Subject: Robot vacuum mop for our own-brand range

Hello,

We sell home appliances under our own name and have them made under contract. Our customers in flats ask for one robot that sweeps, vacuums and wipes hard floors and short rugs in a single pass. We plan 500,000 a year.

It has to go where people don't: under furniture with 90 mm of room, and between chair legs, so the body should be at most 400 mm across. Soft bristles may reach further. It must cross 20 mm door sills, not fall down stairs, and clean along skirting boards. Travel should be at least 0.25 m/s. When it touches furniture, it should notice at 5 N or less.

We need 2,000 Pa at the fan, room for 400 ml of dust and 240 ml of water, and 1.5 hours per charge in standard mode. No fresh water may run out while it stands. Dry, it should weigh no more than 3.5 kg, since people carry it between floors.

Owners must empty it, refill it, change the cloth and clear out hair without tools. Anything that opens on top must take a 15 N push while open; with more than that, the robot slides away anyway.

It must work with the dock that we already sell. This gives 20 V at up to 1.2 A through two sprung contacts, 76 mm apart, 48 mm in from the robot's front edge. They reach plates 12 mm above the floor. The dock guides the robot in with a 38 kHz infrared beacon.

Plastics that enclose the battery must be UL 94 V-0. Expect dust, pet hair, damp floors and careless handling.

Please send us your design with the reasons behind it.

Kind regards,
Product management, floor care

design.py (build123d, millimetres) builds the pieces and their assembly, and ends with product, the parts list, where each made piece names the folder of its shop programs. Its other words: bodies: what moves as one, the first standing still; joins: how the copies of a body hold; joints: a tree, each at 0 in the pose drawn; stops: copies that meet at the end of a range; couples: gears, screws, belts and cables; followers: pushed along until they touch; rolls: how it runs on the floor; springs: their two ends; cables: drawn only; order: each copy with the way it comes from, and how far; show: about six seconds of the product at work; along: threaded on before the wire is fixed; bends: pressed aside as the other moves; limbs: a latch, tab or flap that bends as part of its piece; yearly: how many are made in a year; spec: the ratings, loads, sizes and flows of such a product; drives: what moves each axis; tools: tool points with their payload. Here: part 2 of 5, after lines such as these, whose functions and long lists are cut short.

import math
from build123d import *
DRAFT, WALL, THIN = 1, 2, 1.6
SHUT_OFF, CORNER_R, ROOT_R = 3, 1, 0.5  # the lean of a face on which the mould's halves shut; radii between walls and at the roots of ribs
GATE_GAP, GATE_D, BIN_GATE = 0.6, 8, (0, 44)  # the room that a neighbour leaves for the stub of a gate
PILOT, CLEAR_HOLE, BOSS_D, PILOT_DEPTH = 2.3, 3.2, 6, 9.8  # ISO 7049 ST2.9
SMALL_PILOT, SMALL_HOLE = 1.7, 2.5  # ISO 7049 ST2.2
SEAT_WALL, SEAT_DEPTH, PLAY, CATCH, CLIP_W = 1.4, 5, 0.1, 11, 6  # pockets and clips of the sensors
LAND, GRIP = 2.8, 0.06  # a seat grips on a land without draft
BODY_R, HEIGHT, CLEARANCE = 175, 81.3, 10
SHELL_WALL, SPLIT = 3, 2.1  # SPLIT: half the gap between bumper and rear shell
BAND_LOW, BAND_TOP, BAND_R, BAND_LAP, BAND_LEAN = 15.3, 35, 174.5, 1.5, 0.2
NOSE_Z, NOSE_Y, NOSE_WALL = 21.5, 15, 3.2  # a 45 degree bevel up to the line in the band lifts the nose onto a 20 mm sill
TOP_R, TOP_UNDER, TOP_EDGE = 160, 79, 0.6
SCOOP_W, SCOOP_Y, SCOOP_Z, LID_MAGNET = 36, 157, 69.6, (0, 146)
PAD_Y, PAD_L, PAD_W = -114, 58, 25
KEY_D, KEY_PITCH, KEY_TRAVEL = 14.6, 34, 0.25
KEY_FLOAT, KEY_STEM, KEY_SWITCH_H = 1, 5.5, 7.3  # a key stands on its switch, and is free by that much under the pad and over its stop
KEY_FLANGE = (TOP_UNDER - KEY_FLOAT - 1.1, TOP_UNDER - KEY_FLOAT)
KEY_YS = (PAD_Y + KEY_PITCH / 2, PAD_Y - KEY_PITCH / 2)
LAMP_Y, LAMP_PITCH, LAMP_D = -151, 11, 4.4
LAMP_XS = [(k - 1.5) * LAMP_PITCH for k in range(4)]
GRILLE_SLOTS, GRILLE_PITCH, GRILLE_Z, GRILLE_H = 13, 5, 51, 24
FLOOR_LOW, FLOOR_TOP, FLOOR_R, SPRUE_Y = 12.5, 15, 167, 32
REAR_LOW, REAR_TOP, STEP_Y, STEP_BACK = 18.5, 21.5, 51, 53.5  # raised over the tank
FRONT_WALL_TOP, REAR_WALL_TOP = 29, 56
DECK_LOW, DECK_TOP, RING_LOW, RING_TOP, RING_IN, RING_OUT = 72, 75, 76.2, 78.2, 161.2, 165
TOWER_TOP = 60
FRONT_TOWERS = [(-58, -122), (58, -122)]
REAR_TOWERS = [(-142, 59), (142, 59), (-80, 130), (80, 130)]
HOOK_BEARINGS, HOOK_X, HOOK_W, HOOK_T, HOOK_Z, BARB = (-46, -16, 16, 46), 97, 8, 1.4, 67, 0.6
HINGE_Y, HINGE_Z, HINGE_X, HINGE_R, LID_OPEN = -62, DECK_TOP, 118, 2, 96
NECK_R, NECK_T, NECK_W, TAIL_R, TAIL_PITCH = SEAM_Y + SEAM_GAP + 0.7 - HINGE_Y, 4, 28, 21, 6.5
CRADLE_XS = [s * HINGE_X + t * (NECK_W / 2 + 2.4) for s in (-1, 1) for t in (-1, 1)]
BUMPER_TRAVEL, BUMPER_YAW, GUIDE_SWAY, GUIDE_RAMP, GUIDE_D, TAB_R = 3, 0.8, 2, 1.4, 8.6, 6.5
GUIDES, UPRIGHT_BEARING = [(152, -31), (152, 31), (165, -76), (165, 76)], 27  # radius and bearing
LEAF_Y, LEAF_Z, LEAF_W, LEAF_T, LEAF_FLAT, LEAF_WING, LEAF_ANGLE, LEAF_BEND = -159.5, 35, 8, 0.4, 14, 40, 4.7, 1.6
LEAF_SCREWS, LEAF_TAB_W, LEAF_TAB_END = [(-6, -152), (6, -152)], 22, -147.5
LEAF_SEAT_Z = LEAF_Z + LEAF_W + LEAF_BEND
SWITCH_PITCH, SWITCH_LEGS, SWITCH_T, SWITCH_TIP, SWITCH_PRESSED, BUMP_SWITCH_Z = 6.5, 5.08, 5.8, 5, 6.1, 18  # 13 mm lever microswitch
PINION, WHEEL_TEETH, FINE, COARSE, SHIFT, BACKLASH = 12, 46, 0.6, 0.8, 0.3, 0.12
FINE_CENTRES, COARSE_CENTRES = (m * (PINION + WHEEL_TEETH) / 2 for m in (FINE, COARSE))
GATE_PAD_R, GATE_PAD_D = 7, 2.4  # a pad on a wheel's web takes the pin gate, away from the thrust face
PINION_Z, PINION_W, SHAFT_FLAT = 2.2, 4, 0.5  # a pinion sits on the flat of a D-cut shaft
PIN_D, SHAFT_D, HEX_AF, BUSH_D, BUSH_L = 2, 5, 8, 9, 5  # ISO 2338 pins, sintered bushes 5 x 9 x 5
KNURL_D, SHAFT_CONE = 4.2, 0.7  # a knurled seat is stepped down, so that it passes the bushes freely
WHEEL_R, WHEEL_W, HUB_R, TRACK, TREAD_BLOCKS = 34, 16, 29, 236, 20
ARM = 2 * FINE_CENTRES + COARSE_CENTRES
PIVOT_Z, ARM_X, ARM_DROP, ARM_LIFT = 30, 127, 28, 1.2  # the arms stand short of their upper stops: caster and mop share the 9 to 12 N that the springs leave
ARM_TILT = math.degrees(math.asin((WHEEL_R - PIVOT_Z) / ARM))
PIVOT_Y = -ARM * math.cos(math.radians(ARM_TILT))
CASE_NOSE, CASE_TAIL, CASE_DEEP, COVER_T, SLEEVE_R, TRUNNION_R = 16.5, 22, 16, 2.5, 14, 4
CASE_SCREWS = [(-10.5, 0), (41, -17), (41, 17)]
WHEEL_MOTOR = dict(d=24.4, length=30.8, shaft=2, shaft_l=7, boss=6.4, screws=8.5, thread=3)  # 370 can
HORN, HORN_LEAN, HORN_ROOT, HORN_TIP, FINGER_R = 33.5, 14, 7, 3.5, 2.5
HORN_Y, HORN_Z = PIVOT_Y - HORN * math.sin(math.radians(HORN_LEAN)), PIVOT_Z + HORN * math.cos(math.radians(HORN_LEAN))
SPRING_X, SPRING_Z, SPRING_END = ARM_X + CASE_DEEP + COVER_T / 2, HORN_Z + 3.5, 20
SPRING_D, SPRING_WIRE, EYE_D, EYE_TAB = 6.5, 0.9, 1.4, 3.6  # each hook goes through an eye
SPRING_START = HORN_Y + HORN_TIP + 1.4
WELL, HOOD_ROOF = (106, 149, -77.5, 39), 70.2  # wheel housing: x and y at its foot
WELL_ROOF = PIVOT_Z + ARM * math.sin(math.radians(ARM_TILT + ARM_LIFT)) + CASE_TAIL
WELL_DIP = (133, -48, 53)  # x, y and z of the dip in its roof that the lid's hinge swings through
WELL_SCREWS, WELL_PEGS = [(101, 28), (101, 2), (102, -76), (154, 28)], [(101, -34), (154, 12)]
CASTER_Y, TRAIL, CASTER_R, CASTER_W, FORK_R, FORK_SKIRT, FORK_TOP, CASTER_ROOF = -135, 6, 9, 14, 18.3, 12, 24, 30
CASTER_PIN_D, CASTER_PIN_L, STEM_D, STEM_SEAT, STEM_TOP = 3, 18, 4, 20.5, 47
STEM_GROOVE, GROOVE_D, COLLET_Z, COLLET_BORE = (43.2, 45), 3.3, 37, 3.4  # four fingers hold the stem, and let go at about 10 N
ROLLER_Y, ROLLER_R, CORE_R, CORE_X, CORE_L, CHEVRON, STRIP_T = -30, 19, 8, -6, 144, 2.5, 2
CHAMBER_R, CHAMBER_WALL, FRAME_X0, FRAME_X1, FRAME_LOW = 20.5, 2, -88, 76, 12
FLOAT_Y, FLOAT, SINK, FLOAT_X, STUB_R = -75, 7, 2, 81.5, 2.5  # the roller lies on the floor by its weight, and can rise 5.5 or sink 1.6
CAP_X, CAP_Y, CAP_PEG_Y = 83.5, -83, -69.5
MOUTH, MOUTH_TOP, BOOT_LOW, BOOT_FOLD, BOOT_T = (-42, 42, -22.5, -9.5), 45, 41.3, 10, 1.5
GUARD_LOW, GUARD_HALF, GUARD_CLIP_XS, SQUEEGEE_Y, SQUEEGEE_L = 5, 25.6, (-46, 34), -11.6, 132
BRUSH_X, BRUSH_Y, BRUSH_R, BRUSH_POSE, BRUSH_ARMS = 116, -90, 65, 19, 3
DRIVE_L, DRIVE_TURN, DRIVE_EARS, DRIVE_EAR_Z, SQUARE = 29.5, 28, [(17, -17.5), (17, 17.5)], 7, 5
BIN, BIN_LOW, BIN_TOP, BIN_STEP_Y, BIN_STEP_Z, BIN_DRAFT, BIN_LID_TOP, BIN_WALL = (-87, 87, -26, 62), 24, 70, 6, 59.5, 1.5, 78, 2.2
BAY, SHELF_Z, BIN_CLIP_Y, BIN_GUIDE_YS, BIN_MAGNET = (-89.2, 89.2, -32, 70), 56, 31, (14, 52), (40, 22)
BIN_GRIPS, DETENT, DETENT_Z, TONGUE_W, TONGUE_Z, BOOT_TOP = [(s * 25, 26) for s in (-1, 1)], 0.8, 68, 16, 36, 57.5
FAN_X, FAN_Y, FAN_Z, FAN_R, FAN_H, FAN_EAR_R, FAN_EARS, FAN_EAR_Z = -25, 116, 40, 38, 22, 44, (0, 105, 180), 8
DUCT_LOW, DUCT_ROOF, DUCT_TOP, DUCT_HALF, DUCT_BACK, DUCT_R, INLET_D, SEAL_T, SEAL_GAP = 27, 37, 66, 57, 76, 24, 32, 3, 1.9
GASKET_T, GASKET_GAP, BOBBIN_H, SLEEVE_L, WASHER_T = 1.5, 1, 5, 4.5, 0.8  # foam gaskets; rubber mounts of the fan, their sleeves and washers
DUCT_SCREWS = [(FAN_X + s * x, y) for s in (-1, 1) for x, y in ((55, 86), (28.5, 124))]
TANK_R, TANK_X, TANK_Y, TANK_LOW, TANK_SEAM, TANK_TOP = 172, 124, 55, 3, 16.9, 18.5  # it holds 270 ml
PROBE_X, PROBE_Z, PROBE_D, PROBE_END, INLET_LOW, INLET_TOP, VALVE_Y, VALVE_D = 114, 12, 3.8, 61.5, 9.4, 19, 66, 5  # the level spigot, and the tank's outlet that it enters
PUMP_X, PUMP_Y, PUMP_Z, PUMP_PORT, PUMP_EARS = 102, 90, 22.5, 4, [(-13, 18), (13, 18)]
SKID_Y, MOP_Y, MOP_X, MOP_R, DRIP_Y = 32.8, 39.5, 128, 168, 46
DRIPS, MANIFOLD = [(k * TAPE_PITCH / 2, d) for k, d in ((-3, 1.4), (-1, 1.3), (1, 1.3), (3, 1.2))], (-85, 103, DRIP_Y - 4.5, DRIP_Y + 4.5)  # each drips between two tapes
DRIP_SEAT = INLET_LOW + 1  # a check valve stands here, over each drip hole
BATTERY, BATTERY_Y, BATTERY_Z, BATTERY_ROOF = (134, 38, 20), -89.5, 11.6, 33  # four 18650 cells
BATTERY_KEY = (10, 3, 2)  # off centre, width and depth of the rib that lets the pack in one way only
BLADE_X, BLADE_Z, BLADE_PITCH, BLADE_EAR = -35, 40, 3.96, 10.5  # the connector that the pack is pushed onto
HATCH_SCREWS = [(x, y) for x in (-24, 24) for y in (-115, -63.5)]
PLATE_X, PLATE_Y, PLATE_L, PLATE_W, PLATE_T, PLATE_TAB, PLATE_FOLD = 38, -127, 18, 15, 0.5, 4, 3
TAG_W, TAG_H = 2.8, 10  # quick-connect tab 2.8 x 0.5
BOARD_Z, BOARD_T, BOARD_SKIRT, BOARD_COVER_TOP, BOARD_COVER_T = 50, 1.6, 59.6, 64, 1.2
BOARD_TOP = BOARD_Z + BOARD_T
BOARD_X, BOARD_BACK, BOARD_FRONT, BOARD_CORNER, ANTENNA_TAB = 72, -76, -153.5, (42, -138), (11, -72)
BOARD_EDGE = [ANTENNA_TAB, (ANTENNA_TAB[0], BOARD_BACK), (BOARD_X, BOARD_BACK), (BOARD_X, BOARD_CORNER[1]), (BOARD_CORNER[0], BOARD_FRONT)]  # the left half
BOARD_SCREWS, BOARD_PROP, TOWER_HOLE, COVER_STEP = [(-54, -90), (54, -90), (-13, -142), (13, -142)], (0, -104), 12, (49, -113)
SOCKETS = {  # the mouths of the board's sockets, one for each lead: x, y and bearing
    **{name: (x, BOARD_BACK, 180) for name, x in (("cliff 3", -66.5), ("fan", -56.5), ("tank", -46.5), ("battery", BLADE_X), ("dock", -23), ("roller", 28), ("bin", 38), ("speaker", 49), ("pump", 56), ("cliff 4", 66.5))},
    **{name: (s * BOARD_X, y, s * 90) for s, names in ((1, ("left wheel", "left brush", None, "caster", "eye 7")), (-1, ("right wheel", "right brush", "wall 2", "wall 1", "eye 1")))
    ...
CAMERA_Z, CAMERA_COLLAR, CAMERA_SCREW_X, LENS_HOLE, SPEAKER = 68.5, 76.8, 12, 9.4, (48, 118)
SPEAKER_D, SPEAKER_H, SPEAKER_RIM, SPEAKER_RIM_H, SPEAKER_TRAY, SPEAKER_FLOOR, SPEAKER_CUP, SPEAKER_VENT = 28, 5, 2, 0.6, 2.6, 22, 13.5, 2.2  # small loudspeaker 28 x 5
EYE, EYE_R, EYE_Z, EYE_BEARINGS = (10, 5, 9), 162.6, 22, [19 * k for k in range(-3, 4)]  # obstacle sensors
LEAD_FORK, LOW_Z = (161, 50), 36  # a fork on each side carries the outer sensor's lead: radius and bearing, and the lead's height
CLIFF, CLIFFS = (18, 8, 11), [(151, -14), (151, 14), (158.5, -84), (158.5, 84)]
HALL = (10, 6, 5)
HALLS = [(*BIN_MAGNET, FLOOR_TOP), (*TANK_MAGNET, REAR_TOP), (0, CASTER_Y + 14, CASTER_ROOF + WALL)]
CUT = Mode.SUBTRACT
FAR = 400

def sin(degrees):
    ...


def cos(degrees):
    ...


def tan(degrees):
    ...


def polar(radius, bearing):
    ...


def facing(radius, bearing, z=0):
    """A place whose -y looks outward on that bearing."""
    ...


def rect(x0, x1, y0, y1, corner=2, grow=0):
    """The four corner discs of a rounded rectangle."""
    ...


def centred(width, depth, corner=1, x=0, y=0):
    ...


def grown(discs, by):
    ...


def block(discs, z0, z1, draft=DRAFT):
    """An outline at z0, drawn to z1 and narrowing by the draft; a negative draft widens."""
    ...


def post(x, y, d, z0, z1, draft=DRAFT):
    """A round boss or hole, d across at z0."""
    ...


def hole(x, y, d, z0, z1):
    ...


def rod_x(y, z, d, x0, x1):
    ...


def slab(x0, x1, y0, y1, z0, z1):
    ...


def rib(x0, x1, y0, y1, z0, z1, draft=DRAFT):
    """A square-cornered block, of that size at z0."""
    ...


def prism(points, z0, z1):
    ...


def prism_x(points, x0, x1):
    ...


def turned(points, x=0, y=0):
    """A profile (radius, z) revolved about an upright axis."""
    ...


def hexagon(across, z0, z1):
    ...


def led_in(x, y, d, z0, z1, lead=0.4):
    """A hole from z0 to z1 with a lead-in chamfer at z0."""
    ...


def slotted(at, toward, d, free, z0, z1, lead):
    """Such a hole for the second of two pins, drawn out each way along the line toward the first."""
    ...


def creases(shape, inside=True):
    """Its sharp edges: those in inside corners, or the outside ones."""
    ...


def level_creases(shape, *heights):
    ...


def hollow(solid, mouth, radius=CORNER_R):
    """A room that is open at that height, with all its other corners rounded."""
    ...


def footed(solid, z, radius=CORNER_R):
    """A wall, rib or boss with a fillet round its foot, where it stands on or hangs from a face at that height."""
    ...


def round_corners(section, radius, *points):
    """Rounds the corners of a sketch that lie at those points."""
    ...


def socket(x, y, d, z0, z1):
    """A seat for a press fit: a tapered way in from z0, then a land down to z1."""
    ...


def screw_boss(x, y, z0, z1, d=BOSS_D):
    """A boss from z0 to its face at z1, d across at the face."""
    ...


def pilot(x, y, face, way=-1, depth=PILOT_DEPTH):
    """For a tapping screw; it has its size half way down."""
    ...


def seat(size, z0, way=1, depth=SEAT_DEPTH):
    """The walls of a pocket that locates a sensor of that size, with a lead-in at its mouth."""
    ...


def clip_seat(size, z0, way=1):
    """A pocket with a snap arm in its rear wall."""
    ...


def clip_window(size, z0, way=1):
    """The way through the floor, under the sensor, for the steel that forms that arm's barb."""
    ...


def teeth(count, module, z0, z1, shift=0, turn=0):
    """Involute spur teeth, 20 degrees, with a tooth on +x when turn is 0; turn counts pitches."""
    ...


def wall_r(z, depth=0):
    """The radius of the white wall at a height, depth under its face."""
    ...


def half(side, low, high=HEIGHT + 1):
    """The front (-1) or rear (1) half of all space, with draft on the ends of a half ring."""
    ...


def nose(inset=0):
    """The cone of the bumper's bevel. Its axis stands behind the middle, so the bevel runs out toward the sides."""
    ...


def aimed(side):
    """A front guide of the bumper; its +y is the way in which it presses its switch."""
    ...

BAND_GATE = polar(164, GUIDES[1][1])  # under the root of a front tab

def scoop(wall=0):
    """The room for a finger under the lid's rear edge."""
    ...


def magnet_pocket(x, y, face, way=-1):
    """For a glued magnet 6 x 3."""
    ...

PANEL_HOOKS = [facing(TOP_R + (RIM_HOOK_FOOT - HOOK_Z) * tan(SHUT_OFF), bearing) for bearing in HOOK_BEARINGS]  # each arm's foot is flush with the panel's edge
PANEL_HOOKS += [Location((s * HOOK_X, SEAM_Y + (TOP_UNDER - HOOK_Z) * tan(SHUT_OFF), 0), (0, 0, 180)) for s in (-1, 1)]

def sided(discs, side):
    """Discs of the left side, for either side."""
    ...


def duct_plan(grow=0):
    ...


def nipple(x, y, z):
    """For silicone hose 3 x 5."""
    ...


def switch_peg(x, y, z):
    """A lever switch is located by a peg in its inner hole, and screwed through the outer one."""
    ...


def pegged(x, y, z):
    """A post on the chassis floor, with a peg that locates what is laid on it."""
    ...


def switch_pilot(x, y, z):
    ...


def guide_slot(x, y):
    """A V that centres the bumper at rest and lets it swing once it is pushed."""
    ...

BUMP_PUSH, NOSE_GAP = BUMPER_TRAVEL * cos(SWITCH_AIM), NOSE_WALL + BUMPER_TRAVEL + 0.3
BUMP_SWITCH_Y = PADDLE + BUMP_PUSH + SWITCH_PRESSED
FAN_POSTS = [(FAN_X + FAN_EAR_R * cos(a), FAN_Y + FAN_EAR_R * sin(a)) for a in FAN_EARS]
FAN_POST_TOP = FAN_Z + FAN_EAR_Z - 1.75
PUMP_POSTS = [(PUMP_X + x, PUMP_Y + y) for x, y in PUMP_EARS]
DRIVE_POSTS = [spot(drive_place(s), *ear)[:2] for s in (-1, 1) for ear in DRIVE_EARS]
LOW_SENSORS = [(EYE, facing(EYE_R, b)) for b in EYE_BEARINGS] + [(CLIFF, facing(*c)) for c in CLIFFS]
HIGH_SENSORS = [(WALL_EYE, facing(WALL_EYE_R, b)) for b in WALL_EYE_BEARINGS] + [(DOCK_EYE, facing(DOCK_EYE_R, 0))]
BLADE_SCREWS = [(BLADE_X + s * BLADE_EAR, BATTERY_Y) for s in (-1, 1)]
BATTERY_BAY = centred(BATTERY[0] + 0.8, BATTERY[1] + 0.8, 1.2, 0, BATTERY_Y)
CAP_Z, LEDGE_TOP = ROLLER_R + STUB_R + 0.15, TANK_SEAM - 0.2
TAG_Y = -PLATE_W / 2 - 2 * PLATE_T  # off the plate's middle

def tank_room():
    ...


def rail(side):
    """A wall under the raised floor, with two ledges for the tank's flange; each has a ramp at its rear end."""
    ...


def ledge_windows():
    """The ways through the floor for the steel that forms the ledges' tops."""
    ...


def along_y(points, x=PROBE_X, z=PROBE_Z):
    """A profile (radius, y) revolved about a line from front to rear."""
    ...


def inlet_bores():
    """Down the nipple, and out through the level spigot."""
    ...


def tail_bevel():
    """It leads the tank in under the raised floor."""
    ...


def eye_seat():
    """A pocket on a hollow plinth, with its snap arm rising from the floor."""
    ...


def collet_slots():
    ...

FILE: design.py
def collet():
    """The bearing of the caster's stem, which ends in four fingers with a bead."""
    r, (low, high) = STEM_D / 2 + 0.1, STEM_GROOVE
    tube = turned([(r, CASTER_ROOF + WALL), (4, CASTER_ROOF + WALL), (3.9, COLLET_Z), (r + 1.2, COLLET_Z), (r + 1.1, high + 0.4), (r + 0.1, high + 0.4), (COLLET_BORE / 2, high - 0.2), (COLLET_BORE / 2, low + 0.7), (r, low)])
    return tube.moved(Pos(0, CASTER_Y)) - collet_slots()


def ring_wall(outer, z0, z1, thick):
    """A round wall, that thick at its foot, with draft on both faces."""
    lean = (z1 - z0) * tan(DRAFT)
    return turned([(outer, z0), (outer - lean, z1), (outer - thick + lean / 2, z1), (outer - thick, z0)])


def arm_bearings(side):
    """The two bores for a wheel arm's trunnions, half in the chassis and half in the wheel housing."""
    return [rod_x(PIVOT_Y, PIVOT_Z, 2 * r + 0.3, side * (x - 3), side * (x + 3)) for x, r in ((WELL[0] + 1, SLEEVE_R), (WELL[1] - 1, TRUNNION_R))]


def notch(width, z0, place):
    return rib(-width / 2, width / 2, -20, 20, z0, HEIGHT, -DRAFT).moved(place)


def make_chassis():
    towers = [(x, y, FLOOR_LOW, FLOOR_TOP) for x, y in FRONT_TOWERS] + [(x, y, REAR_LOW, REAR_TOP) for x, y in REAR_TOWERS]  # and the faces of the floor there
    wells = [sided(rect(*WELL, 5), s) for s in (-1, 1)]
    foot = wall_r(REAR_TOP)
    guide_gaps = [notch(22, FLOOR_TOP, facing(FLOOR_R, b)) + notch(2 * TAB_R + 2, FLOOR_TOP, Pos(*polar(r, b)) * Pos(0, -20)) for r, b in GUIDES[:2]]
    with BuildPart() as chassis:
        with BuildSketch(Plane.XZ):  # rear half, with the foot that the rear shell stands on
            Polygon((0, FLOOR_LOW), (foot + 0.15, FLOOR_LOW), (foot, REAR_TOP), (0, REAR_TOP), align=None)
        revolve(axis=Axis.Z)
        add(post(0, 0, 2 * (foot - 3.6), FLOOR_TOP, REAR_TOP, -DRAFT) & rib(-FAR, FAR, -FAR, STEP_Y, FLOOR_TOP, REAR_TOP, -DRAFT), mode=CUT)
        add(ring_wall(wall_r(FLOOR_TOP, SHELL_WALL + 0.2), FLOOR_TOP, REAR_WALL_TOP, 2.7) - notch(76, GRILLE_Z - 20, Pos(0, FLOOR_R)))
        add(half(1, FLOOR_LOW), mode=Mode.INTERSECT)
        fillet([edge for edge in level_creases(chassis.part, FLOOR_TOP, REAR_TOP) if math.hypot(*tuple(edge @ 0.5)[:2]) < foot - SHELL_WALL - 1], CORNER_R)
        add([tank_room(), tail_bevel()], mode=CUT)
        add([rail(s) for s in (-1, 1)])
        add(hole(0, 0, 2 * FLOOR_R, FLOOR_LOW, FLOOR_TOP) & slab(-FAR, FAR, -FAR, 10, 0, HEIGHT))
        add((ring_wall(FLOOR_R, FLOOR_TOP, FRONT_WALL_TOP, 2) & rib(-FAR, FAR, -FAR, WELL[2] - 8, FLOOR_TOP, HEIGHT))  # behind the bumper, open at the sensors and the guides
            - [notch(17, FLOOR_TOP, facing(FLOOR_R, b)) for b in EYE_BEARINGS] - guide_gaps)
        add((nose(NOSE_GAP) - nose(NOSE_GAP + NOSE_WALL)) & post(0, 0, 2 * FLOOR_R, FLOOR_TOP, FRONT_WALL_TOP) & slab(-FAR, FAR, -FAR, 0, 0, HEIGHT) - guide_gaps)  # the floor curls up behind the bumper's bevel
        add([footed(rib(x - 0.9, x + 0.9, BAY[3] + 4 if 0 < x < BAY[1] else STEP_Y + 1, math.sqrt((foot - 4.6) ** 2 - x ** 2), REAR_TOP, DUCT_LOW - 0.5), REAR_TOP, ROOT_R)
             for x in (-TANK_X, -96, 50, TANK_X)])  # ribs of the raised floor
        add(footed(rib(-106.5, 106.5, 11, 12.6, FLOOR_TOP, REAR_TOP) + [rib(x - 0.8, x + 0.8, 11.5, 28, FLOOR_TOP, REAR_TOP - 0.5) for x in (-70, 0, 70)], FLOOR_TOP, ROOT_R))  # ribs under the bin bay

        # wheel wells, battery bay, caster well, towers, foot of the fan duct, water inlet
        add([footed(block(w, PIVOT_Z, FLOOR_TOP, -DRAFT), FLOOR_TOP) & post(0, 0, 2 * (FLOOR_R - 0.2), FLOOR_TOP, PIVOT_Z) for w in wells])
        add([footed(bay, FLOOR_TOP) for bay in (block(grown(BATTERY_BAY, WALL), BATTERY_ROOF + WALL, FLOOR_TOP, -DRAFT), post(0, CASTER_Y, 2 * (FORK_R + 3), CASTER_ROOF + WALL, FLOOR_TOP, -DRAFT))])
        add([footed(post(x, y, 10.2, TOWER_TOP + 1, z, -0.6), z) for x, y, _, z in towers])
        add(footed(block(duct_plan(), DUCT_LOW - GASKET_GAP, REAR_TOP, -DRAFT) - block(duct_plan(-WALL), DUCT_LOW - GASKET_GAP, REAR_TOP), REAR_TOP, ROOT_R))
        add(post(0, SPRUE_Y, 10, FLOOR_LOW, INLET_LOW, 30))  # the sprue is cut off at this pad
        add([post(x, DRIP_Y, 8.6, FLOOR_LOW, INLET_LOW) for x, d in DRIPS])  # cups for the drip holes' valves
        add(post(0, SPRUE_Y, 6, FLOOR_TOP, FLOOR_LOW - 0.5, 30), mode=CUT)
        add(post(BAND_GATE[0], BAND_GATE[1] + BUMPER_TRAVEL / 2, GATE_D, FLOOR_TOP, FLOOR_TOP - GATE_GAP, 30), mode=CUT)  # dimples clear the gates of band and manifold
        add(post(sum(MANIFOLD[:2]) / 2, MANIFOLD[2], GATE_D, FLOOR_TOP, FLOOR_TOP - 0.5, 30), mode=CUT)
        add([block([(PROBE_X, DRIP_Y, 4.5), (PROBE_X, STEP_BACK - 4.6, 4.5)], FLOOR_LOW, INLET_LOW, 30), post(PROBE_X, DRIP_Y, 5, INLET_TOP, FLOOR_TOP, -DRAFT), nipple(PROBE_X, DRIP_Y, INLET_TOP),
             along_y([(0, DRIP_Y + 2), (PROBE_D / 2, DRIP_Y + 2), (PROBE_D / 2, STEP_BACK), (PROBE_D / 2 - 0.08, PROBE_END - 1.5), (PROBE_D / 2 - 0.4, PROBE_END), (0, PROBE_END)])])

        # screw bosses: place, foot and face
        bosses = [(s * x, y, FLOOR_TOP, PIVOT_Z) for s in (-1, 1) for x, y in WELL_SCREWS] + [(x, y, FLOOR_TOP, FLOOR_TOP + DRIVE_EAR_Z) for x, y in DRIVE_POSTS]
        bosses += [(s * CAP_X, CAP_Y, FLOOR_TOP, CAP_Z) for s in (-1, 1)] + [(x, y, REAR_TOP, DUCT_LOW) for x, y in DUCT_SCREWS]
        bosses += [(x, y, REAR_TOP, FAN_POST_TOP) for x, y in FAN_POSTS] + [(x, y, REAR_TOP, PUMP_Z + 7) for x, y in PUMP_POSTS]
        bosses += [(x, y, CASTER_ROOF + WALL, LEAF_SEAT_Z) for x, y in LEAF_SCREWS]
        bosses += [(x, y, (CASTER_ROOF if y < CASTER_Y else BATTERY_ROOF) + WALL, BOARD_Z) for x, y in BOARD_SCREWS]
        add([screw_boss(*b, 5.8) for b in bosses] + [screw_boss(x, y, FLOOR_TOP, 23, 5.8) for x, y in HATCH_SCREWS])
        add([rib(*sorted((s * x, s * (WELL[0] + 1 if x < ARM_X else WELL[1] - 1))), y - 0.6, y + 0.6, PIVOT_Z - 1, FLOOR_TOP, -DRAFT) for s in (-1, 1) for x, y in WELL_SCREWS + WELL_PEGS if y > WELL[2] + 5])
        add([pegged(s * x, y, z) for s in (-1, 1) for x, y, z in [(*peg, PIVOT_Z) for peg in WELL_PEGS] + [(CAP_X, CAP_PEG_Y, CAP_Z)]])
        add([rib(-a, a, -b, b, FAN_POST_TOP, REAR_TOP, -0.6).moved(Location((x, y, 0), (0, 0, turn + 45))) for (x, y), turn in zip(FAN_POSTS, FAN_EARS) for a, b in ((4.2, 0.6), (0.6, 4.2))])  # these carry the fan's grommets
        add([post(*BOARD_PROP, 3.4, BOARD_Z, BATTERY_ROOF + WALL, -DRAFT), collet()]
            + [screw_boss(x, y, BATTERY_ROOF + WALL, BLADE_Z, 4.6) for x, y in BLADE_SCREWS])

        # cradles of the roller frame; seats of the bumper's switches, with its stops beside them
        add([rib(s * FLOAT_X - 1.8, s * FLOAT_X + 1.8, CAP_Y + 2, FLOAT_Y + 5.5, CAP_Z, FLOOR_TOP, -DRAFT) for s in (-1, 1)])
        for s in (-1, 1):
            with Locations(aimed(s)):
                add([screw_boss(s * SWITCH_TIP + t * SWITCH_PITCH / 2, BUMP_SWITCH_Y, FLOOR_TOP, BUMP_SWITCH_Z, 3.6) for t in (-1, 1)] + [switch_peg(s * SWITCH_TIP, BUMP_SWITCH_Y, BUMP_SWITCH_Z)])
                add(slab(-4, 4, TAB_R + BUMP_PUSH, TAB_R + BUMP_PUSH + 2, FLOOR_TOP, BAND_LOW + WALL))

        # pockets of the sensors, and forks for their leads
        add([facing(EYE_R, b) * part for b in EYE_BEARINGS for part in eye_seat()] + [facing(*c) * part for c in CLIFFS for part in clip_seat(CLIFF, FLOOR_TOP)])
        add([seat(HALL, z, 1, 3).moved(Pos(x, y, 0)) for x, y, z in HALLS])
        with Locations(*[facing(LEAD_FORK[0], s * LEAD_FORK[1]) for s in (-1, 1)]):
            add(rib(-0.7, 0.7, -2.4, 2.4, LOW_Z + 3, FLOOR_TOP, -0.6) - rib(-2, 2, -0.65, 0.65, LOW_Z - 0.7, LOW_Z + 3, -DRAFT))
        add(slab(-FAR, FAR, -FAR, WELL[2], 0, FRONT_WALL_TOP) - nose(NOSE_GAP), mode=CUT)
        add([place * clip_window(size, FLOOR_TOP) for size, place in LOW_SENSORS], mode=CUT)

        # openings and hollows
        add([block(grown(w, -WALL), PIVOT_Z, FLOOR_LOW) for w in wells]
            + [hollow(bay, FLOOR_LOW) for bay in (block(BATTERY_BAY, BATTERY_ROOF, FLOOR_LOW, -DRAFT), post(0, CASTER_Y, 2 * (FORK_R + 1), CASTER_ROOF, FLOOR_LOW, -DRAFT))]
            + [turned([(0, z), (3.1 + (TOWER_TOP - z) * tan(0.6), z), (3.1, TOWER_TOP - WALL), (CLEAR_HOLE / 2, TOWER_TOP - WALL), (CLEAR_HOLE / 2, TOWER_TOP), (3.3, TOWER_TOP), (3.7, TOWER_TOP + 1),
                       (0, TOWER_TOP + 1)], x, y) for x, y, z, _ in towers], mode=CUT)
        add(arm_bearings(-1) + arm_bearings(1), mode=CUT)
        add([rod_x(FLOAT_Y, ROLLER_R, 2 * STUB_R + 0.3, s * FLOAT_X - 3, s * FLOAT_X + 3) + slab(s * FLOAT_X - 3, s * FLOAT_X + 3, FLOAT_Y - STUB_R - 0.15, FLOAT_Y + STUB_R + 0.15, ROLLER_R, CAP_Z) for s in (-1, 1)], mode=CUT)
        add([block(rect(FRAME_X0 - 8, FRAME_X1 + 14, ROLLER_Y - GUARD_HALF - 1.4, ROLLER_Y + GUARD_HALF + 1.4, 3), FLOOR_LOW, FLOOR_TOP, 0)]
            + [guide_slot(*polar(*g)) for g in GUIDES[:2]]
            + [block(sided(rect(polar(*GUIDES[3])[0] - GUIDE_D / 2 - BUMPER_TRAVEL, BODY_R, polar(*GUIDES[3])[1] - 6.5, polar(*GUIDES[3])[1] + 7 + BUMPER_TRAVEL, 4.4), s), FLOOR_LOW, FLOOR_TOP, 0) for s in (-1, 1)]
            + [slab(s * (FRAME_X1 - 11), s * (FLOAT_X - 1.9), ROLLER_Y - 36, ROLLER_Y, FLOOR_TOP - 1, FLOOR_TOP) for s in (-1, 1)]  # the roller frame's arms sink in here
            + [slab(-7.5, 7.5, -2.8, 2.8, FLOOR_LOW, FLOOR_TOP).moved(facing(*c)) for c in CLIFFS]
            + [led_in(s * BRUSH_X, BRUSH_Y, 10.2, FLOOR_TOP, FLOOR_LOW) for s in (-1, 1)]
            + [block(centred(1.4, PLATE_TAB + 1, 0.5, s * PLATE_X + t * (PLATE_L / 2 - 0.1), PLATE_Y), FLOOR_LOW, FLOOR_TOP, 0) for s in (-1, 1) for t in (-1, 1)]
            + [block(centred(TAG_W + 1, 1.4, 0.5, s * PLATE_X, PLATE_Y + TAG_Y + PLATE_T / 2), FLOOR_LOW, FLOOR_TOP, 0) for s in (-1, 1)]
            + [block(centred(14.4, 6.4, 0.5, BLADE_X, BATTERY_Y), BATTERY_ROOF, BATTERY_ROOF + WALL, 0), led_in(0, CASTER_Y, STEM_D + 0.2, CASTER_ROOF, CASTER_ROOF + WALL)]
            + [block(rect(*MANIFOLD, 4, 0.15), FLOOR_TOP - 0.5, FLOOR_TOP + CORNER_R, 0)] + [hole(x, DRIP_Y, d, INLET_LOW, FLOOR_TOP) + socket(x, DRIP_Y, VALVE_D - GRIP, FLOOR_TOP - 0.5, DRIP_SEAT) for x, d in DRIPS]
            + [inlet_bores()[0] + inlet_bores()[1], *ledge_windows()]
            + [aimed(s) * switch_pilot(s * SWITCH_TIP, BUMP_SWITCH_Y, BUMP_SWITCH_Z) for s in (-1, 1)] + [led_in(x, y, SMALL_PILOT, BLADE_Z, BLADE_Z - 5.7, 0.2) for x, y in BLADE_SCREWS], mode=CUT)
        add([pilot(x, y, face, -1, min(PILOT_DEPTH, face - foot_z + 1.6)) for x, y, foot_z, face in bosses] + [pilot(x, y, FLOOR_LOW, 1, 9) for x, y in HATCH_SCREWS], mode=CUT)
        add([post(x, y, 3.2, face - PILOT_DEPTH - 1.6, foot_z - 3, -0.6) for x, y, foot_z, face in bosses if face - foot_z > 14], mode=CUT)  # tall bosses are cored from below
        off, wide, deep = BATTERY_KEY
        add(rib(BATTERY[0] / 2 - deep + 0.4, BATTERY[0] / 2 + 1.4, BATTERY_Y + off - wide / 2, BATTERY_Y + off + wide / 2, BATTERY_ROOF, FLOOR_LOW, 0.6))
    return chassis.part


def bay_room(grow=0):
    """The room for the bin, with its shelf over the roller."""
    low, shelf, step = BIN_LOW - grow, SHELF_Z - grow, BIN_STEP_Y - 1.5 - grow
    room = block(rect(*BAY, 6, grow), DECK_TOP + 0.5 - 1.5 * bool(grow), low, BIN_DRAFT)
    return room - prism_x([(step, shelf), (step + (shelf - low) * tan(BIN_DRAFT), low), (-FAR, low), (-FAR, shelf)], -FAR, FAR)


def tongue_cuts(side):
    """Two slots free a tongue in the bay's wall; the bin's detent drops into its window."""
    across = lambda y0, y1, z0, z1: slab(side * (BAY[1] - 2), side * (BAY[1] + 4), BIN_CLIP_Y + y0, BIN_CLIP_Y + y1, z0, z1)
    return [across(t * TONGUE_W / 2, t * (TONGUE_W / 2 + 2), TONGUE_Z, DECK_LOW) for t in (-1, 1)] + [across(-5, 5, DETENT_Z - 6, DETENT_Z + 0.8)]


def duct_window():
    """The opening in the bay's rear wall and floor, in which the fan duct stands."""
    return rib(FAN_X - DUCT_HALF, FAN_X + DUCT_HALF, BIN[3] - 2, BAY[3] + 4, DUCT_TOP + 1, BIN_LOW - WALL, -SHUT_OFF)


def lens_hole():
    return turned([(0, DECK_LOW), (LENS_HOLE / 2 + 1, DECK_LOW), (LENS_HOLE / 2, DECK_LOW + 1), (LENS_HOLE / 2 - 0.05, CAMERA_COLLAR), (0, CAMERA_COLLAR)], 0, PAD_Y)


def make_deck():
    crown = ROLLER_R + (ROLLER_Y - FLOAT_Y) * sin(FLOAT) + CHAMBER_R + CHAMBER_WALL
    key_stop = KEY_FLANGE[0] - KEY_TRAVEL - KEY_FLOAT
    with BuildPart() as deck:
        with BuildSketch(Plane.XZ):
            Polygon((0, DECK_LOW), (RING_IN + 1.9, DECK_LOW), (RING_IN + 2, RING_LOW), (RING_OUT, RING_LOW), (RING_OUT - 0.1, RING_TOP), (RING_IN + 0.1, RING_TOP), (RING_IN, DECK_TOP), (0, DECK_TOP), align=None)
        revolve(axis=Axis.Z)
        add([rib(-FAR, FAR, -SPLIT, SPLIT, RING_TOP - 0.8, HEIGHT, -10), scoop()], mode=CUT)
        add(bay_room(WALL))
        add(bay_room(), mode=CUT)
        add([post(x, y, 6.2, TOWER_TOP, DECK_LOW, -DRAFT) for x, y in FRONT_TOWERS + REAR_TOWERS] + [post(-65, ROLLER_Y + 0.6, 3.4, crown, SHELF_Z - WALL, -DRAFT)]  # the last stops the roller frame
            + [post(0, PAD_Y, 16, DECK_TOP, CAMERA_COLLAR), hole(*LID_MAGNET, 9.4, DECK_LOW, DECK_LOW - 1.8)]
            + [turned([(6.4, DECK_TOP), (8.2, DECK_TOP), (8.1, key_stop), (6.5, key_stop)], 0, y) for y in KEY_YS]
            + [turned([(SPEAKER_D / 2 + 0.15, DECK_LOW), (SPEAKER_D / 2 + 1.8, DECK_LOW), (SPEAKER_D / 2 + 1.7, DECK_LOW - 3), (SPEAKER_D / 2 + 0.25, DECK_LOW - 3)], *SPEAKER)]
            + [place * part for size, place in HIGH_SENSORS for part in clip_seat(size, DECK_LOW, -1)])
        step = lambda z: BIN_STEP_Y + (BIN_STEP_Z - z) * tan(BIN_DRAFT) - PLAY
        for x in (-60, 60):  # these ribs back the bin against the filter's seal
            add(prism_x([(BIN_STEP_Y - 2, SHELF_Z), (step(SHELF_Z - 4), SHELF_Z - 4), (step(BIN_LOW), BIN_LOW), (BIN_STEP_Y - 1.5, BIN_LOW)], -FAR, FAR) & rib(x - 1.2, x + 1.2, -FAR, FAR, BIN_LOW, SHELF_Z, 0.6))
        flank = lambda z: BIN[1] - (BIN_TOP - z) * tan(BIN_DRAFT) + 0.3
        for s in (-1, 1):  # these guide the bin, so that it can't cock
            guide = prism([(s * x, z) for x, z in ((flank(BIN_LOW), BIN_LOW), (flank(BIN_TOP - 7), BIN_TOP - 7), (BAY[1] + 0.3, BIN_TOP - 3), (BAY[1] - 0.5, BIN_LOW))], -FAR, FAR).moved(Rot(90, 0, 0))
            add([guide & rib(-FAR, FAR, y - 1.1, y + 1.1, BIN_LOW, BIN_TOP, 0.6) for y in BIN_GUIDE_YS])
        with Locations(*PANEL_HOOKS):
            add(rib(-HOOK_W / 2, HOOK_W / 2, -1.7, -0.15, HOOK_Z, DECK_LOW, -DRAFT))
            add(slab(-HOOK_W / 2 - 0.4, HOOK_W / 2 + 0.4, -0.05, 2.6, DECK_LOW, DECK_TOP), mode=CUT)
        with Locations(*[(x, HINGE_Y) for x in CRADLE_XS]):  # cradles of the lid's trunnions
            add([rib(-1.9, 1.9, -4.2, 4.2, TOP_UNDER - 0.6, DECK_TOP, -DRAFT), rib(-1.9, 1.9, -4.2, 4.2, DECK_LOW, DECK_LOW - 1.4)])
            add(rod_x(0, HINGE_Z, 2 * HINGE_R + 0.3, -2.4, 2.4) + slab(-2.4, 2.4, -HINGE_R - 0.15, HINGE_R + 0.15, HINGE_Z, TOP_UNDER), mode=CUT)
        add([slab(s * HINGE_X - NECK_W / 2 - 0.4, s * HINGE_X + NECK_W / 2 + 0.4, HINGE_Y - 10, HINGE_Y + NECK_R + NECK_T + 0.5, DECK_LOW, DECK_TOP) for s in (-1, 1)]
            + [block(rect(*MOUTH, 3, 2.4), SHELF_Z - WALL, SHELF_Z, 0), *tongue_cuts(-1), *tongue_cuts(1)] + [place * clip_window(size, DECK_LOW, -1) for size, place in HIGH_SENSORS]
            + [slab(s * (BAY[1] - 2), s * (BAY[1] + 4), BIN_CLIP_Y - TONGUE_W / 2 - 2, BIN_CLIP_Y + TONGUE_W / 2 + 2, DECK_LOW, DECK_TOP)
               - slab(0, s * (BAY[1] + 1.9), BIN_CLIP_Y - TONGUE_W / 2, BIN_CLIP_Y + TONGUE_W / 2, DECK_LOW, DECK_TOP) for s in (-1, 1)]
            + [duct_window(), post(*BIN_GATE, GATE_D, BIN_LOW, BIN_LOW - GATE_GAP, 30)] + [post(s * TRACK / 2, 0, GATE_D, DECK_LOW, DECK_LOW + GATE_GAP, 30) for s in (-1, 1)]  # dimples clear the gates of bin and wheel housings
            + [led_in(0, y, KEY_STEM + 0.6, DECK_TOP, DECK_LOW) for y in KEY_YS] + [lens_hole(), magnet_pocket(*LID_MAGNET, DECK_TOP)] + [led_in(x, LAMP_Y, 3.2, DECK_TOP, DECK_LOW, 0.2) for x in LAMP_XS]
            + [hole(SPEAKER[0] + r * cos(a), SPEAKER[1] + r * sin(a), 3, DECK_LOW, DECK_TOP) for r, turn in ((0, 360), (5, 60), (10, 24)) for a in range(0, 360, turn)] + [hole(*SPEAKER, SPEAKER_D - 4, DECK_LOW, DECK_LOW + 1)]
            + [pilot(x, y, TOWER_TOP, 1, 9) + post(x, y, 3.2, DECK_TOP, TOWER_TOP + 10.6) for x, y in FRONT_TOWERS + REAR_TOWERS], mode=CUT)
    return deck.part


def make_battery_cover():
    plan = rect(-74, 74, HATCH_SCREWS[0][1] - 4.2, HATCH_SCREWS[1][1] + 4.6, 4)
    with BuildPart() as cover:
        add(block(plan, FLOOR_LOW, CLEARANCE, 8))
        add(block(grown(plan, -THIN), FLOOR_LOW, BATTERY_Z), mode=CUT)
        add([hole(x, y, 8, BATTERY_Z, FLOOR_LOW) for x, y in HATCH_SCREWS] + [hole(0, CASTER_Y, 2 * (FORK_R + 3), BATTERY_Z, FLOOR_LOW) & block(grown(plan, -1), 0, FLOOR_LOW, 0)])
        add([hole(0, CASTER_Y, 2 * (FORK_R + 1.3), 0, FLOOR_LOW)] + [hole(x, y, 6, CLEARANCE, FLOOR_LOW - 1.3) + hole(x, y, CLEAR_HOLE, CLEARANCE, FLOOR_LOW) for x, y in HATCH_SCREWS], mode=CUT)
    return cover.part


def make_battery_pad():
    with BuildPart() as pad:
        with BuildSketch():
            RectangleRounded(50, 28, 2)
        extrude(amount=2)
    return pad.part

def charging_plate(folded):
    """The plate lies on z = 0; its two tabs stand up, or are folded over the chassis floor. The tag for its lead stays upright."""
    t, high = PLATE_T, FLOOR_TOP - FLOOR_LOW + 2 * PLATE_T
    with BuildPart() as plate:
        with BuildSketch():
            RectangleRounded(PLATE_L - 4 * t, PLATE_W, 1.5)
        extrude(amount=t)
        with BuildSketch(Plane.XZ):
            if folded:
                with Locations((0, high / 2)):
                    RectangleRounded(PLATE_L, high, 2 * t)
                    RectangleRounded(PLATE_L - 2 * t, high - 2 * t, t, mode=CUT)
                with Locations((0, high)):
                    Rectangle(PLATE_L - 2 * PLATE_FOLD, high, mode=CUT)
            else:
                with Locations((0, 20)):
                    RectangleRounded(PLATE_L, 40, 2 * t)
                    RectangleRounded(PLATE_L - 2 * t, 40 - 2 * t, t, mode=CUT)
                Rectangle(40, 2 * (high + PLATE_FOLD - 4 * t + 0.75 * math.pi * t), mode=Mode.INTERSECT)
        extrude(amount=PLATE_TAB / 2, both=True)
        with BuildSketch(Plane.YZ):
            with Locations((-PLATE_W / 2, 2 * t)):
                Circle(2 * t)
                Circle(t, mode=CUT)
                Rectangle(4 * t, 4 * t, align=Align.MAX, mode=Mode.INTERSECT)
            with Locations((TAG_Y, 2 * t)):
                Rectangle(t, TAG_H - 2 * t, align=Align.MIN)
        extrude(amount=TAG_W / 2, both=True)
    return plate.part


def make_charging_plate():
    return charging_plate(True)


def make_bumper_spring():
    """The leaf stands on z = 0 with its rear face on y = 0; its wings bend to -y, its tab to +y."""
    t, top, tab = LEAF_T, LEAF_W + LEAF_BEND, LEAF_TAB_END - LEAF_Y
    with BuildPart() as leaf:
        for s in (-1, 1):
            centre = Vector(s * LEAF_FLAT, -t - LEAF_BEND)
            at = lambda r, a: centre + Vector(s * r * sin(a), r * cos(a))
            run = Vector(s * cos(LEAF_ANGLE), -sin(LEAF_ANGLE)) * LEAF_WING
            with BuildSketch():
                with BuildLine():
                    for r in (LEAF_BEND, LEAF_BEND + t):
                        ThreePointArc(at(r, 0), at(r, LEAF_ANGLE / 2), at(r, LEAF_ANGLE))
                    Polyline(at(LEAF_BEND, LEAF_ANGLE), at(LEAF_BEND, LEAF_ANGLE) + run, at(LEAF_BEND + t, LEAF_ANGLE) + run, at(LEAF_BEND + t, LEAF_ANGLE))
                    Polyline(at(LEAF_BEND, 0), (0, -t), (0, 0), at(LEAF_BEND + t, 0))
                make_face()
            extrude(amount=LEAF_W, dir=(0, 0, 1))
        with BuildSketch(Plane.YZ):
            with Locations((LEAF_BEND, LEAF_W)):
                Circle(LEAF_BEND + t)
                Circle(LEAF_BEND, mode=CUT)
                Rectangle(5, 5, align=(Align.MAX, Align.MIN), mode=Mode.INTERSECT)
            with Locations((LEAF_BEND, top)):
                Rectangle(tab - LEAF_BEND, t, align=Align.MIN)
        extrude(amount=LEAF_TAB_W / 2, both=True)
        add([hole(x, y - LEAF_Y, CLEAR_HOLE, top - 1, top + 1) for x, y in LEAF_SCREWS], mode=CUT)
    return leaf.part


def make_main_board():
    with BuildPart() as board:
        with BuildSketch() as plan:
            Polygon(*[(-x, y) for x, y in BOARD_EDGE], *reversed(BOARD_EDGE), align=None)
            fillet([v for v in plan.vertices() if math.dist((abs(v.X), v.Y), BOARD_EDGE[1]) < 0.1], 1)
            with Locations(*BOARD_SCREWS):
                Circle(CLEAR_HOLE / 2, mode=CUT)
            with Locations(*FRONT_TOWERS):
                Circle(TOWER_HOLE / 2, mode=CUT)
        extrude(amount=BOARD_T)
    return board.part


def cover_shell(inset=0):
    plans = [rect(-BOARD_X, BOARD_X, COVER_STEP[1], BOARD_BACK, 4), rect(-COVER_STEP[0], COVER_STEP[0], LAMP_Y + 2.2, -100, 10)]
    return [block(grown(plan, -inset), BOARD_SKIRT, BOARD_COVER_TOP - inset, 2) for plan in plans]


def plug_gap():
    """Room for the battery's plug."""
    return block(centred(14, 34, 1, *SOCKETS["battery"][:2]), BOARD_SKIRT, BOARD_COVER_TOP, -SHUT_OFF)


def make_board_cover():
    top, wall, skirt = BOARD_COVER_TOP, BOARD_COVER_T, BOARD_SKIRT
    with BuildPart() as cover:
        add(cover_shell())
        add(cover_shell(wall), mode=CUT)
        add([post(x, y, 8.4, BOARD_TOP, top - wall, -DRAFT) for x, y in BOARD_SCREWS])
        add([post(x, y, 6, BOARD_TOP + 1.5, top, -DRAFT) + hole(x, y, CLEAR_HOLE, BOARD_TOP, top) for x, y in BOARD_SCREWS], mode=CUT)
        add([post(s * CAMERA_SCREW_X, PAD_Y, 4.6, top, z) for s in (-1, 1) for z in (CAMERA_Z - BOARD_T, top - 3.4)])  # the camera stands on these, so it is plugged in before the deck goes on
        add([led_in(s * CAMERA_SCREW_X, PAD_Y, SMALL_PILOT, CAMERA_Z - BOARD_T, top - 2.5, 0.2) for s in (-1, 1)], mode=CUT)
        add([hole(0, y, KEY_STEM + 4, skirt, top) for y in KEY_YS] + [block(centred(24, 20, 3, *SOCKETS["camera"][:2]), skirt, top, 0)], mode=CUT)  # for the keys, and for a finger at the flex's latch
        add(plug_gap(), mode=CUT)
    return cover.part


def make_camera_gasket():
    with BuildPart() as ring:
        with BuildSketch():
            Circle(8.2)
            Circle(5.2, mode=CUT)
        extrude(amount=3)
    return ring.part


# ---------------------------------------------------------------- caster
FORK_WALL, FORK_FILLET = 1.8, 0.8  # the fillet runs along the roots of the cheeks


def make_caster_fork():
    skirt, top, cheek, r = FORK_SKIRT, FORK_TOP, CASTER_W / 2 + 0.3, CASTER_PIN_D / 2
    roof = top - FORK_WALL
    outside, inside = [(FORK_R - 0.2, 19), (14, top)], [(FORK_R - 2, 18.3), (13.1, roof)]
    throat = [(r - 0.15, CASTER_R - 0.6), (r - 0.15, CASTER_R - 1.2), (r + 0.5, 0)]
    plates = [rib(s * (cheek + 1) - 1, s * (cheek + 1) + 1, -20, 20, CASTER_R - 5, top, -0.6) for s in (-1, 1)]
    pad = [(cheek + 1.2, TRAIL - 4.4, 0.3), (cheek + 2.5, TRAIL - 1.8, 0.8), (cheek + 2.5, TRAIL + 1.8, 0.8), (cheek + 1.2, TRAIL + 4.4, 0.3)]  # shuts a slot's outer end
    lobe = prism_x([(-14, skirt), (TRAIL - 4.6, CASTER_R - 4.8), (TRAIL + 4, CASTER_R - 4.8), (TRAIL + 8, skirt)], -20, 20)  # its long flank is a skid for sills
    with BuildPart() as fork:
        with BuildSketch(Plane.XZ) as section:
            Polygon((0, skirt), (FORK_R, skirt), *outside, (0, top), align=None)
            round_corners(section, 3 + FORK_WALL, *outside)
        revolve(axis=Axis.Z)
        with BuildSketch(Plane.XZ) as section:
            Polygon((0, skirt), (FORK_R - FORK_WALL, skirt), *inside, (0, roof), align=None)
            round_corners(section, 3, *inside)
        room = revolve(axis=Axis.Z, mode=Mode.PRIVATE)
        add([hollow(part, skirt, FORK_FILLET) for part in (room - plates).solids()], mode=CUT)
        add([plate & lobe for plate in plates] + [block(sided(pad, s), CASTER_R - 0.5, top - 1, -0.6) for s in (-1, 1)])
        add([footed(post(0, 0, 7.6, face, foot, -DRAFT), foot) for face, foot in ((CASTER_ROOF, top), (STEM_SEAT, roof))])
        end = cheek + 2.1  # the roller's pin snaps into two slots from below
        add([led_in(0, 0, STEM_D + 0.1, STEM_SEAT, CASTER_ROOF), rod_x(TRAIL, CASTER_R, CASTER_PIN_D, -end, end),
             prism_x([(TRAIL + y, z) for y, z in throat] + [(TRAIL - y, z) for y, z in reversed(throat)], -end, end)], mode=CUT)
    return fork.part


def make_caster_roller():
    w = CASTER_W / 2
    with BuildPart() as roller:
        with BuildSketch(Plane.XZ):
            with BuildLine():
                ThreePointArc((CASTER_R - 1.6, -w), (CASTER_R, 0), (CASTER_R - 1.6, w))
                Polyline((CASTER_R - 1.6, w), (6.2, w), (6.1, 1), (2.9, 1), (2.8, w), (1.9, w), (1.6, w - 0.3), (1.6, 0.3 - w), (1.9, -w), (2.8, -w), (2.9, -1), (6.1, -1), (6.2, -w), (CASTER_R - 1.6, -w))
            make_face()
        revolve(axis=Axis.Z)
    return roller.part


STEM_L, STEM_HEAD = STEM_TOP - STEM_SEAT + 0.2, [(3.5, 0), (3.5, 1.2), (3.2, 1.5), (0, 1.5)]
STEM_NECK = [STEM_TOP - STEM_L - z for z in reversed(STEM_GROOVE)]


def make_caster_stem():
    """Its head lies under the fork; -z is up in the robot."""
    r = STEM_D / 2
    with BuildPart() as stem:
        with BuildSketch(Plane.XZ):
            Polygon((0, -STEM_L), (r - 0.5, -STEM_L), (r, 0.8 - STEM_L), (r, STEM_NECK[0]), (GROOVE_D / 2, STEM_NECK[0]), (GROOVE_D / 2, STEM_NECK[1]), (r, STEM_NECK[1]), (r, 0), *STEM_HEAD, align=None)
        revolve(axis=Axis.Z)
    return stem.part


# ---------------------------------------------------------------- wheel modules
CASE_PLAN = [(0, 0, CASE_NOSE), (ARM, 0, CASE_TAIL)]
PIN_XS, PIN_Z, PIN_L = (FINE_CENTRES, 2 * FINE_CENTRES), 1.2, 16  # the gear pins lie in blind holes at both ends
PIN_SLOT = 0.3  # the cover's hole for the second pin is a slot along the arm: it takes the teeth's force, and the deep seat in the case sets the centres
FIRST_Z, SECOND_Z, THIRD_Z, GEAR_END = 2.8, 6.4, 10.5, 15.7  # the three stages' planes
BUSH_ZS, SLEEVE_FILLET = (-6, 5.3), 0.8
WHEEL_Z, HUB_NAVE, HUB_FLOOR = TRACK / 2 - ARM_X, BUSH_ZS[0] - 0.4, 1.4


def make_gear_case():
    shoulder, end = WELL[0] + WALL + 0.5 - ARM_X, WELL[0] - 1 - ARM_X
    with BuildPart() as case:
        add(block(CASE_PLAN, CASE_DEEP, 0))
        add(hollow(block(grown(CASE_PLAN, -WALL), CASE_DEEP, WALL), CASE_DEEP), mode=CUT)
        with BuildSketch(Plane.XZ):  # the motor's sleeve is the inner trunnion
            Polygon((WHEEL_MOTOR["d"] / 2 + 0.15, 0), (SLEEVE_R + 1.1, 0), (SLEEVE_R + 0.9, shoulder), (SLEEVE_R, shoulder), (SLEEVE_R - 0.04, end), (WHEEL_MOTOR["d"] / 2 + 0.4, end), align=None)
        revolve(axis=Axis.Z)
        fillet([edge for edge in creases(case.part) if edge.length > math.tau * (SLEEVE_R + 1)], SLEEVE_FILLET)
        add([post(x, y, 4.6, CASE_DEEP, WALL, -0.6) for x, y in CASE_SCREWS] + [post(PIN_XS[0], 0, 5, FIRST_Z - 0.2, WALL, 0), post(PIN_XS[1], 0, 4.8, SECOND_Z - 0.2, WALL, -DRAFT)]
            + [footed(post(ARM, 0, 12.8, z, foot, -DRAFT), foot) for z, foot in ((BUSH_ZS[1] + BUSH_L, WALL), (BUSH_ZS[0], 0))])
        add([hole(0, 0, WHEEL_MOTOR["boss"] + 0.1, 0, WALL)] + [hole(0, s * WHEEL_MOTOR["screws"], WHEEL_MOTOR["thread"] + 0.3, 0, WALL) for s in (-1, 1)] + [led_in(x, 0, PIN_D - 0.02, z - 0.2, PIN_Z, 0.2) for x, z in zip(PIN_XS, (FIRST_Z, SECOND_Z))]
            + [led_in(x, y, SMALL_PILOT, CASE_DEEP, CASE_DEEP - 6, 0.2) + post(x, y, 2.4, 0, CASE_DEEP - 7.5) for x, y in CASE_SCREWS]
            + [post(ARM, 0, 7.8, BUSH_ZS[1], BUSH_ZS[0]), socket(ARM, 0, BUSH_D - GRIP, BUSH_ZS[0], BUSH_ZS[0] + BUSH_L), socket(ARM, 0, BUSH_D - GRIP, BUSH_ZS[1] + BUSH_L, BUSH_ZS[1])], mode=CUT)
    return case.part


def pinion_keeper(x, z, motor):
    """A tube from a cover down over the motor's shaft, so that the pinion can't walk off."""
    end = PINION_Z + PINION_W + 0.4
    return post(x, 0, motor["shaft"] + 3.4, end, z, -DRAFT) - post(x, 0, motor["shaft"] + 0.9, end, z)


def make_left_gear_cover():
    top, shoulder, pin_end = CASE_DEEP + COVER_T, WELL[1] - WALL - 0.4 - ARM_X, PIN_Z + PIN_L + 0.2
    turn = 90 + HORN_LEAN - ARM_TILT
    tip = (HORN * cos(turn), HORN * sin(turn))
    at = lambda y: tuple(Vector(y - PIVOT_Y, SPRING_Z - PIVOT_Z).rotate(Axis.Z, -ARM_TILT))[:2]  # on the spring's axis
    with BuildPart() as cover:
        add([block(CASE_PLAN, CASE_DEEP, top, 0), block([(0, 0, HORN_ROOT), (*tip, HORN_TIP)], CASE_DEEP, top, 0),
             block([(*at(y), EYE_TAB / 2) for y in (HORN_Y, SPRING_START + 0.4)], CASE_DEEP, top, 0)])
        add(block(grown(CASE_PLAN, -WALL - 0.15), CASE_DEEP, CASE_DEEP - 1.5, 5) - block(grown(CASE_PLAN, -WALL - 1.25), CASE_DEEP, 0, 0) - hole(ARM, 0, 2 * CASE_TAIL - 2.5, 0, top)
            - [hole(x, y, 5.2, 0, top) for x, y in CASE_SCREWS])  # the lip locates the cover and keeps dust from the grease
        add([post(PIN_XS[0], 0, 5, THIRD_Z - 0.1, CASE_DEEP, -DRAFT), post(*tip, 2 * FINGER_R, 9, CASE_DEEP, -0.6)])  # the finger works the drop switch
        add(pinion_keeper(0, CASE_DEEP, WHEEL_MOTOR))
        add(turned([(0, top), (6, top), (6, shoulder), (TRUNNION_R, shoulder), (TRUNNION_R - 0.03, shoulder + 2.6), (TRUNNION_R - 0.4, shoulder + 3), (0, shoulder + 3)]))
        add([post(0, 0, 4.4, shoulder + 3, top - 0.5), post(*tip, 2.2, top, 10.5), hole(*at(SPRING_START + SPRING_WIRE / 2 - EYE_D / 2), EYE_D, CASE_DEEP, top)]
            + [led_in(PIN_XS[0], 0, PIN_D + 0.05, THIRD_Z - 0.1, pin_end, 0.2), slotted((PIN_XS[1], 0), (PIN_XS[0], 0), PIN_D + 0.05, PIN_SLOT, CASE_DEEP, pin_end, 0.2)]
            + [hole(x, y, SMALL_HOLE, CASE_DEEP, top) + hole(x, y, 4.6, CASE_DEEP + 1.2, top) for x, y in CASE_SCREWS], mode=CUT)
    return cover.part


def make_right_gear_cover():
    with BuildPart() as cover:
        add(make_left_gear_cover())
        mirror(about=Plane.XZ, mode=Mode.REPLACE)
    return cover.part


def motor_pinion(shaft):
    with BuildPart() as pinion:
        add(teeth(PINION, FINE, 0, PINION_W, SHIFT))
        add(hole(0, 0, shaft - 0.04, 0, PINION_W) - slab(shaft / 2 - SHAFT_FLAT, shaft, -shaft, shaft, 0, PINION_W), mode=CUT)
        add(post(0, 0, shaft + 0.5, 0, 0.8, 45), mode=CUT)  # lead-in
    return pinion.part


def make_wheel_pinion():
    return motor_pinion(WHEEL_MOTOR["shaft"])


def cluster_gear(wide, count, module, shift, high):
    """A wheel of 46 teeth, cored under its rim, with a pinion on it."""
    with BuildPart() as gear:
        add([teeth(WHEEL_TEETH, FINE, 0, wide, -SHIFT, 0.5), teeth(count, module, wide, high, shift)])
        add(turned([(3, 0), (11.2, 0), (11, wide - 1.8), (3.2, wide - 1.8)]), mode=CUT)
        add(post(GATE_PAD_R, 0, GATE_PAD_D, 0, wide - 1.8, -5))
        if count > PINION:
            add(turned([(2.8, high), (5.2, high), (5.1, wide), (2.9, wide)]), mode=CUT)
        add(led_in(0, 0, PIN_D + 0.12, 0, high, 0.2), mode=CUT)
    return gear.part


def make_first_gear():
    return cluster_gear(3, PINION, FINE, SHIFT, THIRD_Z - 0.3 - FIRST_Z)


def make_second_gear():
    return cluster_gear(3.5, PINION, COARSE, SHIFT, GEAR_END - SECOND_Z)


def make_axle_gear():
    wide = GEAR_END - 0.3 - THIRD_Z
    with BuildPart() as gear:
        add(teeth(WHEEL_TEETH, COARSE, 0, wide, -SHIFT, 0.5))
        add([turned([(6.6, wide), (15, wide), (14.9, 1.9), (6.7, 1.9)]), hexagon(HEX_AF, 1.9, wide), hole(0, 0, SHAFT_D - GRIP, 0, wide)], mode=CUT)
    return gear.part


def shank(length, journal):
    """From the tip of a shaft up to its head: the seat to be knurled, a cone, and the journal."""
    return [(0, -length), (KNURL_D / 2 - 0.5, -length), (KNURL_D / 2, 0.5 - length), (KNURL_D / 2, -journal - SHAFT_CONE), (SHAFT_D / 2, -journal), (SHAFT_D / 2, 0)]


def seat_bore(mouth, end):
    """The bore that is pressed onto such a seat."""
    way, r = math.copysign(SHAFT_CONE, end - mouth), (KNURL_D - GRIP) / 2
    return turned([(0, mouth), (SHAFT_D / 2, mouth), (r, mouth + 1.1 * way), (r, end), (0, end)])


def hexagon_shaft(length, journal, head):
    with BuildPart() as shaft:
        with BuildSketch(Plane.XZ):
            Polygon(*shank(length, journal), (0, 0), align=None)
        revolve(axis=Axis.Z)
        add(hexagon(HEX_AF, 0, head))
    return shaft.part


AXLE_SEAT, AXLE_HEAD = THIRD_Z + 1.9, 3
AXLE_L, AXLE_JOURNAL = AXLE_SEAT - (WHEEL_Z - WHEEL_W / 2 + HUB_FLOOR), AXLE_SEAT - HUB_NAVE


def make_axle():
    return hexagon_shaft(AXLE_L, AXLE_JOURNAL, AXLE_HEAD)


def make_wheel_hub():
    w, nave = WHEEL_W / 2, HUB_NAVE - WHEEL_Z
    floor = [(HUB_R - 2.15, WALL - w), (4.7, WALL - w)]
    with BuildPart() as hub:
        with BuildSketch(Plane.XZ) as section:
            Polygon((0, -w), (HUB_R - 0.15, -w), (HUB_R, -1.5), (HUB_R + 1, -1.2), (HUB_R + 1, 1.2), (HUB_R, 1.5), (HUB_R - 0.15, w), (HUB_R - 1.9, w), *floor, (4.55, nave), (0, nave), align=None)
            round_corners(section, CORNER_R, *floor)
        revolve(axis=Axis.Z)
        with PolarLocations(0, 6):
            add(footed(rib(4, HUB_R - 1.4, -0.7, 0.7, WALL - w, nave - 1), WALL - w, ROOT_R))
        add(seat_bore(nave, HUB_FLOOR - w), mode=CUT)  # it stops on the axle's tip, clear of the bush
    return hub.part


def make_tyre():
    w = WHEEL_W / 2
    with BuildPart() as tyre:
        with BuildSketch(Plane.XZ):
            Polygon((HUB_R - 0.15, -w), (WHEEL_R - 2.4, -w), (WHEEL_R - 2.2, -1.3), (WHEEL_R, -1), (WHEEL_R, 1), (WHEEL_R - 2.2, 1.3), (WHEEL_R - 2.4, w), (HUB_R - 0.15, w), (HUB_R, 1.5), (HUB_R + 1, 1.2),
                    (HUB_R + 1, -1.2), (HUB_R, -1.5), align=None)
        revolve(axis=Axis.Z)
        add([rib(WHEEL_R - 3.2, WHEEL_R - 0.15, -2.7, 2.7, 0, s * w, 1.5).moved(Rot(0, 0, (k + s / 4) * 360 / TREAD_BLOCKS)) for s in (-1, 1) for k in range(TREAD_BLOCKS)])
    return tyre.part


def roof_dip(wall=0):
    x, y, z = WELL_DIP
    return hollow(rib(0, x + wall, -FAR, y + wall, z - wall, WELL_ROOF + WALL, -DRAFT), WELL_ROOF + WALL, CORNER_R + wall)


def spring_eye():
    """The hole for the spring's rear hook, and the room under the tab ahead of it."""
    y = SPRING_END - SPRING_WIRE / 2 + EYE_D / 2
    return [rod_x(y, SPRING_Z, EYE_D, SPRING_X - 1.4, SPRING_X + 2), slab(SPRING_X - 1.4, SPRING_X + 2, SPRING_END - 2.6, SPRING_END + 0.5, WELL_ROOF + WALL, SPRING_Z - EYE_TAB / 2)]
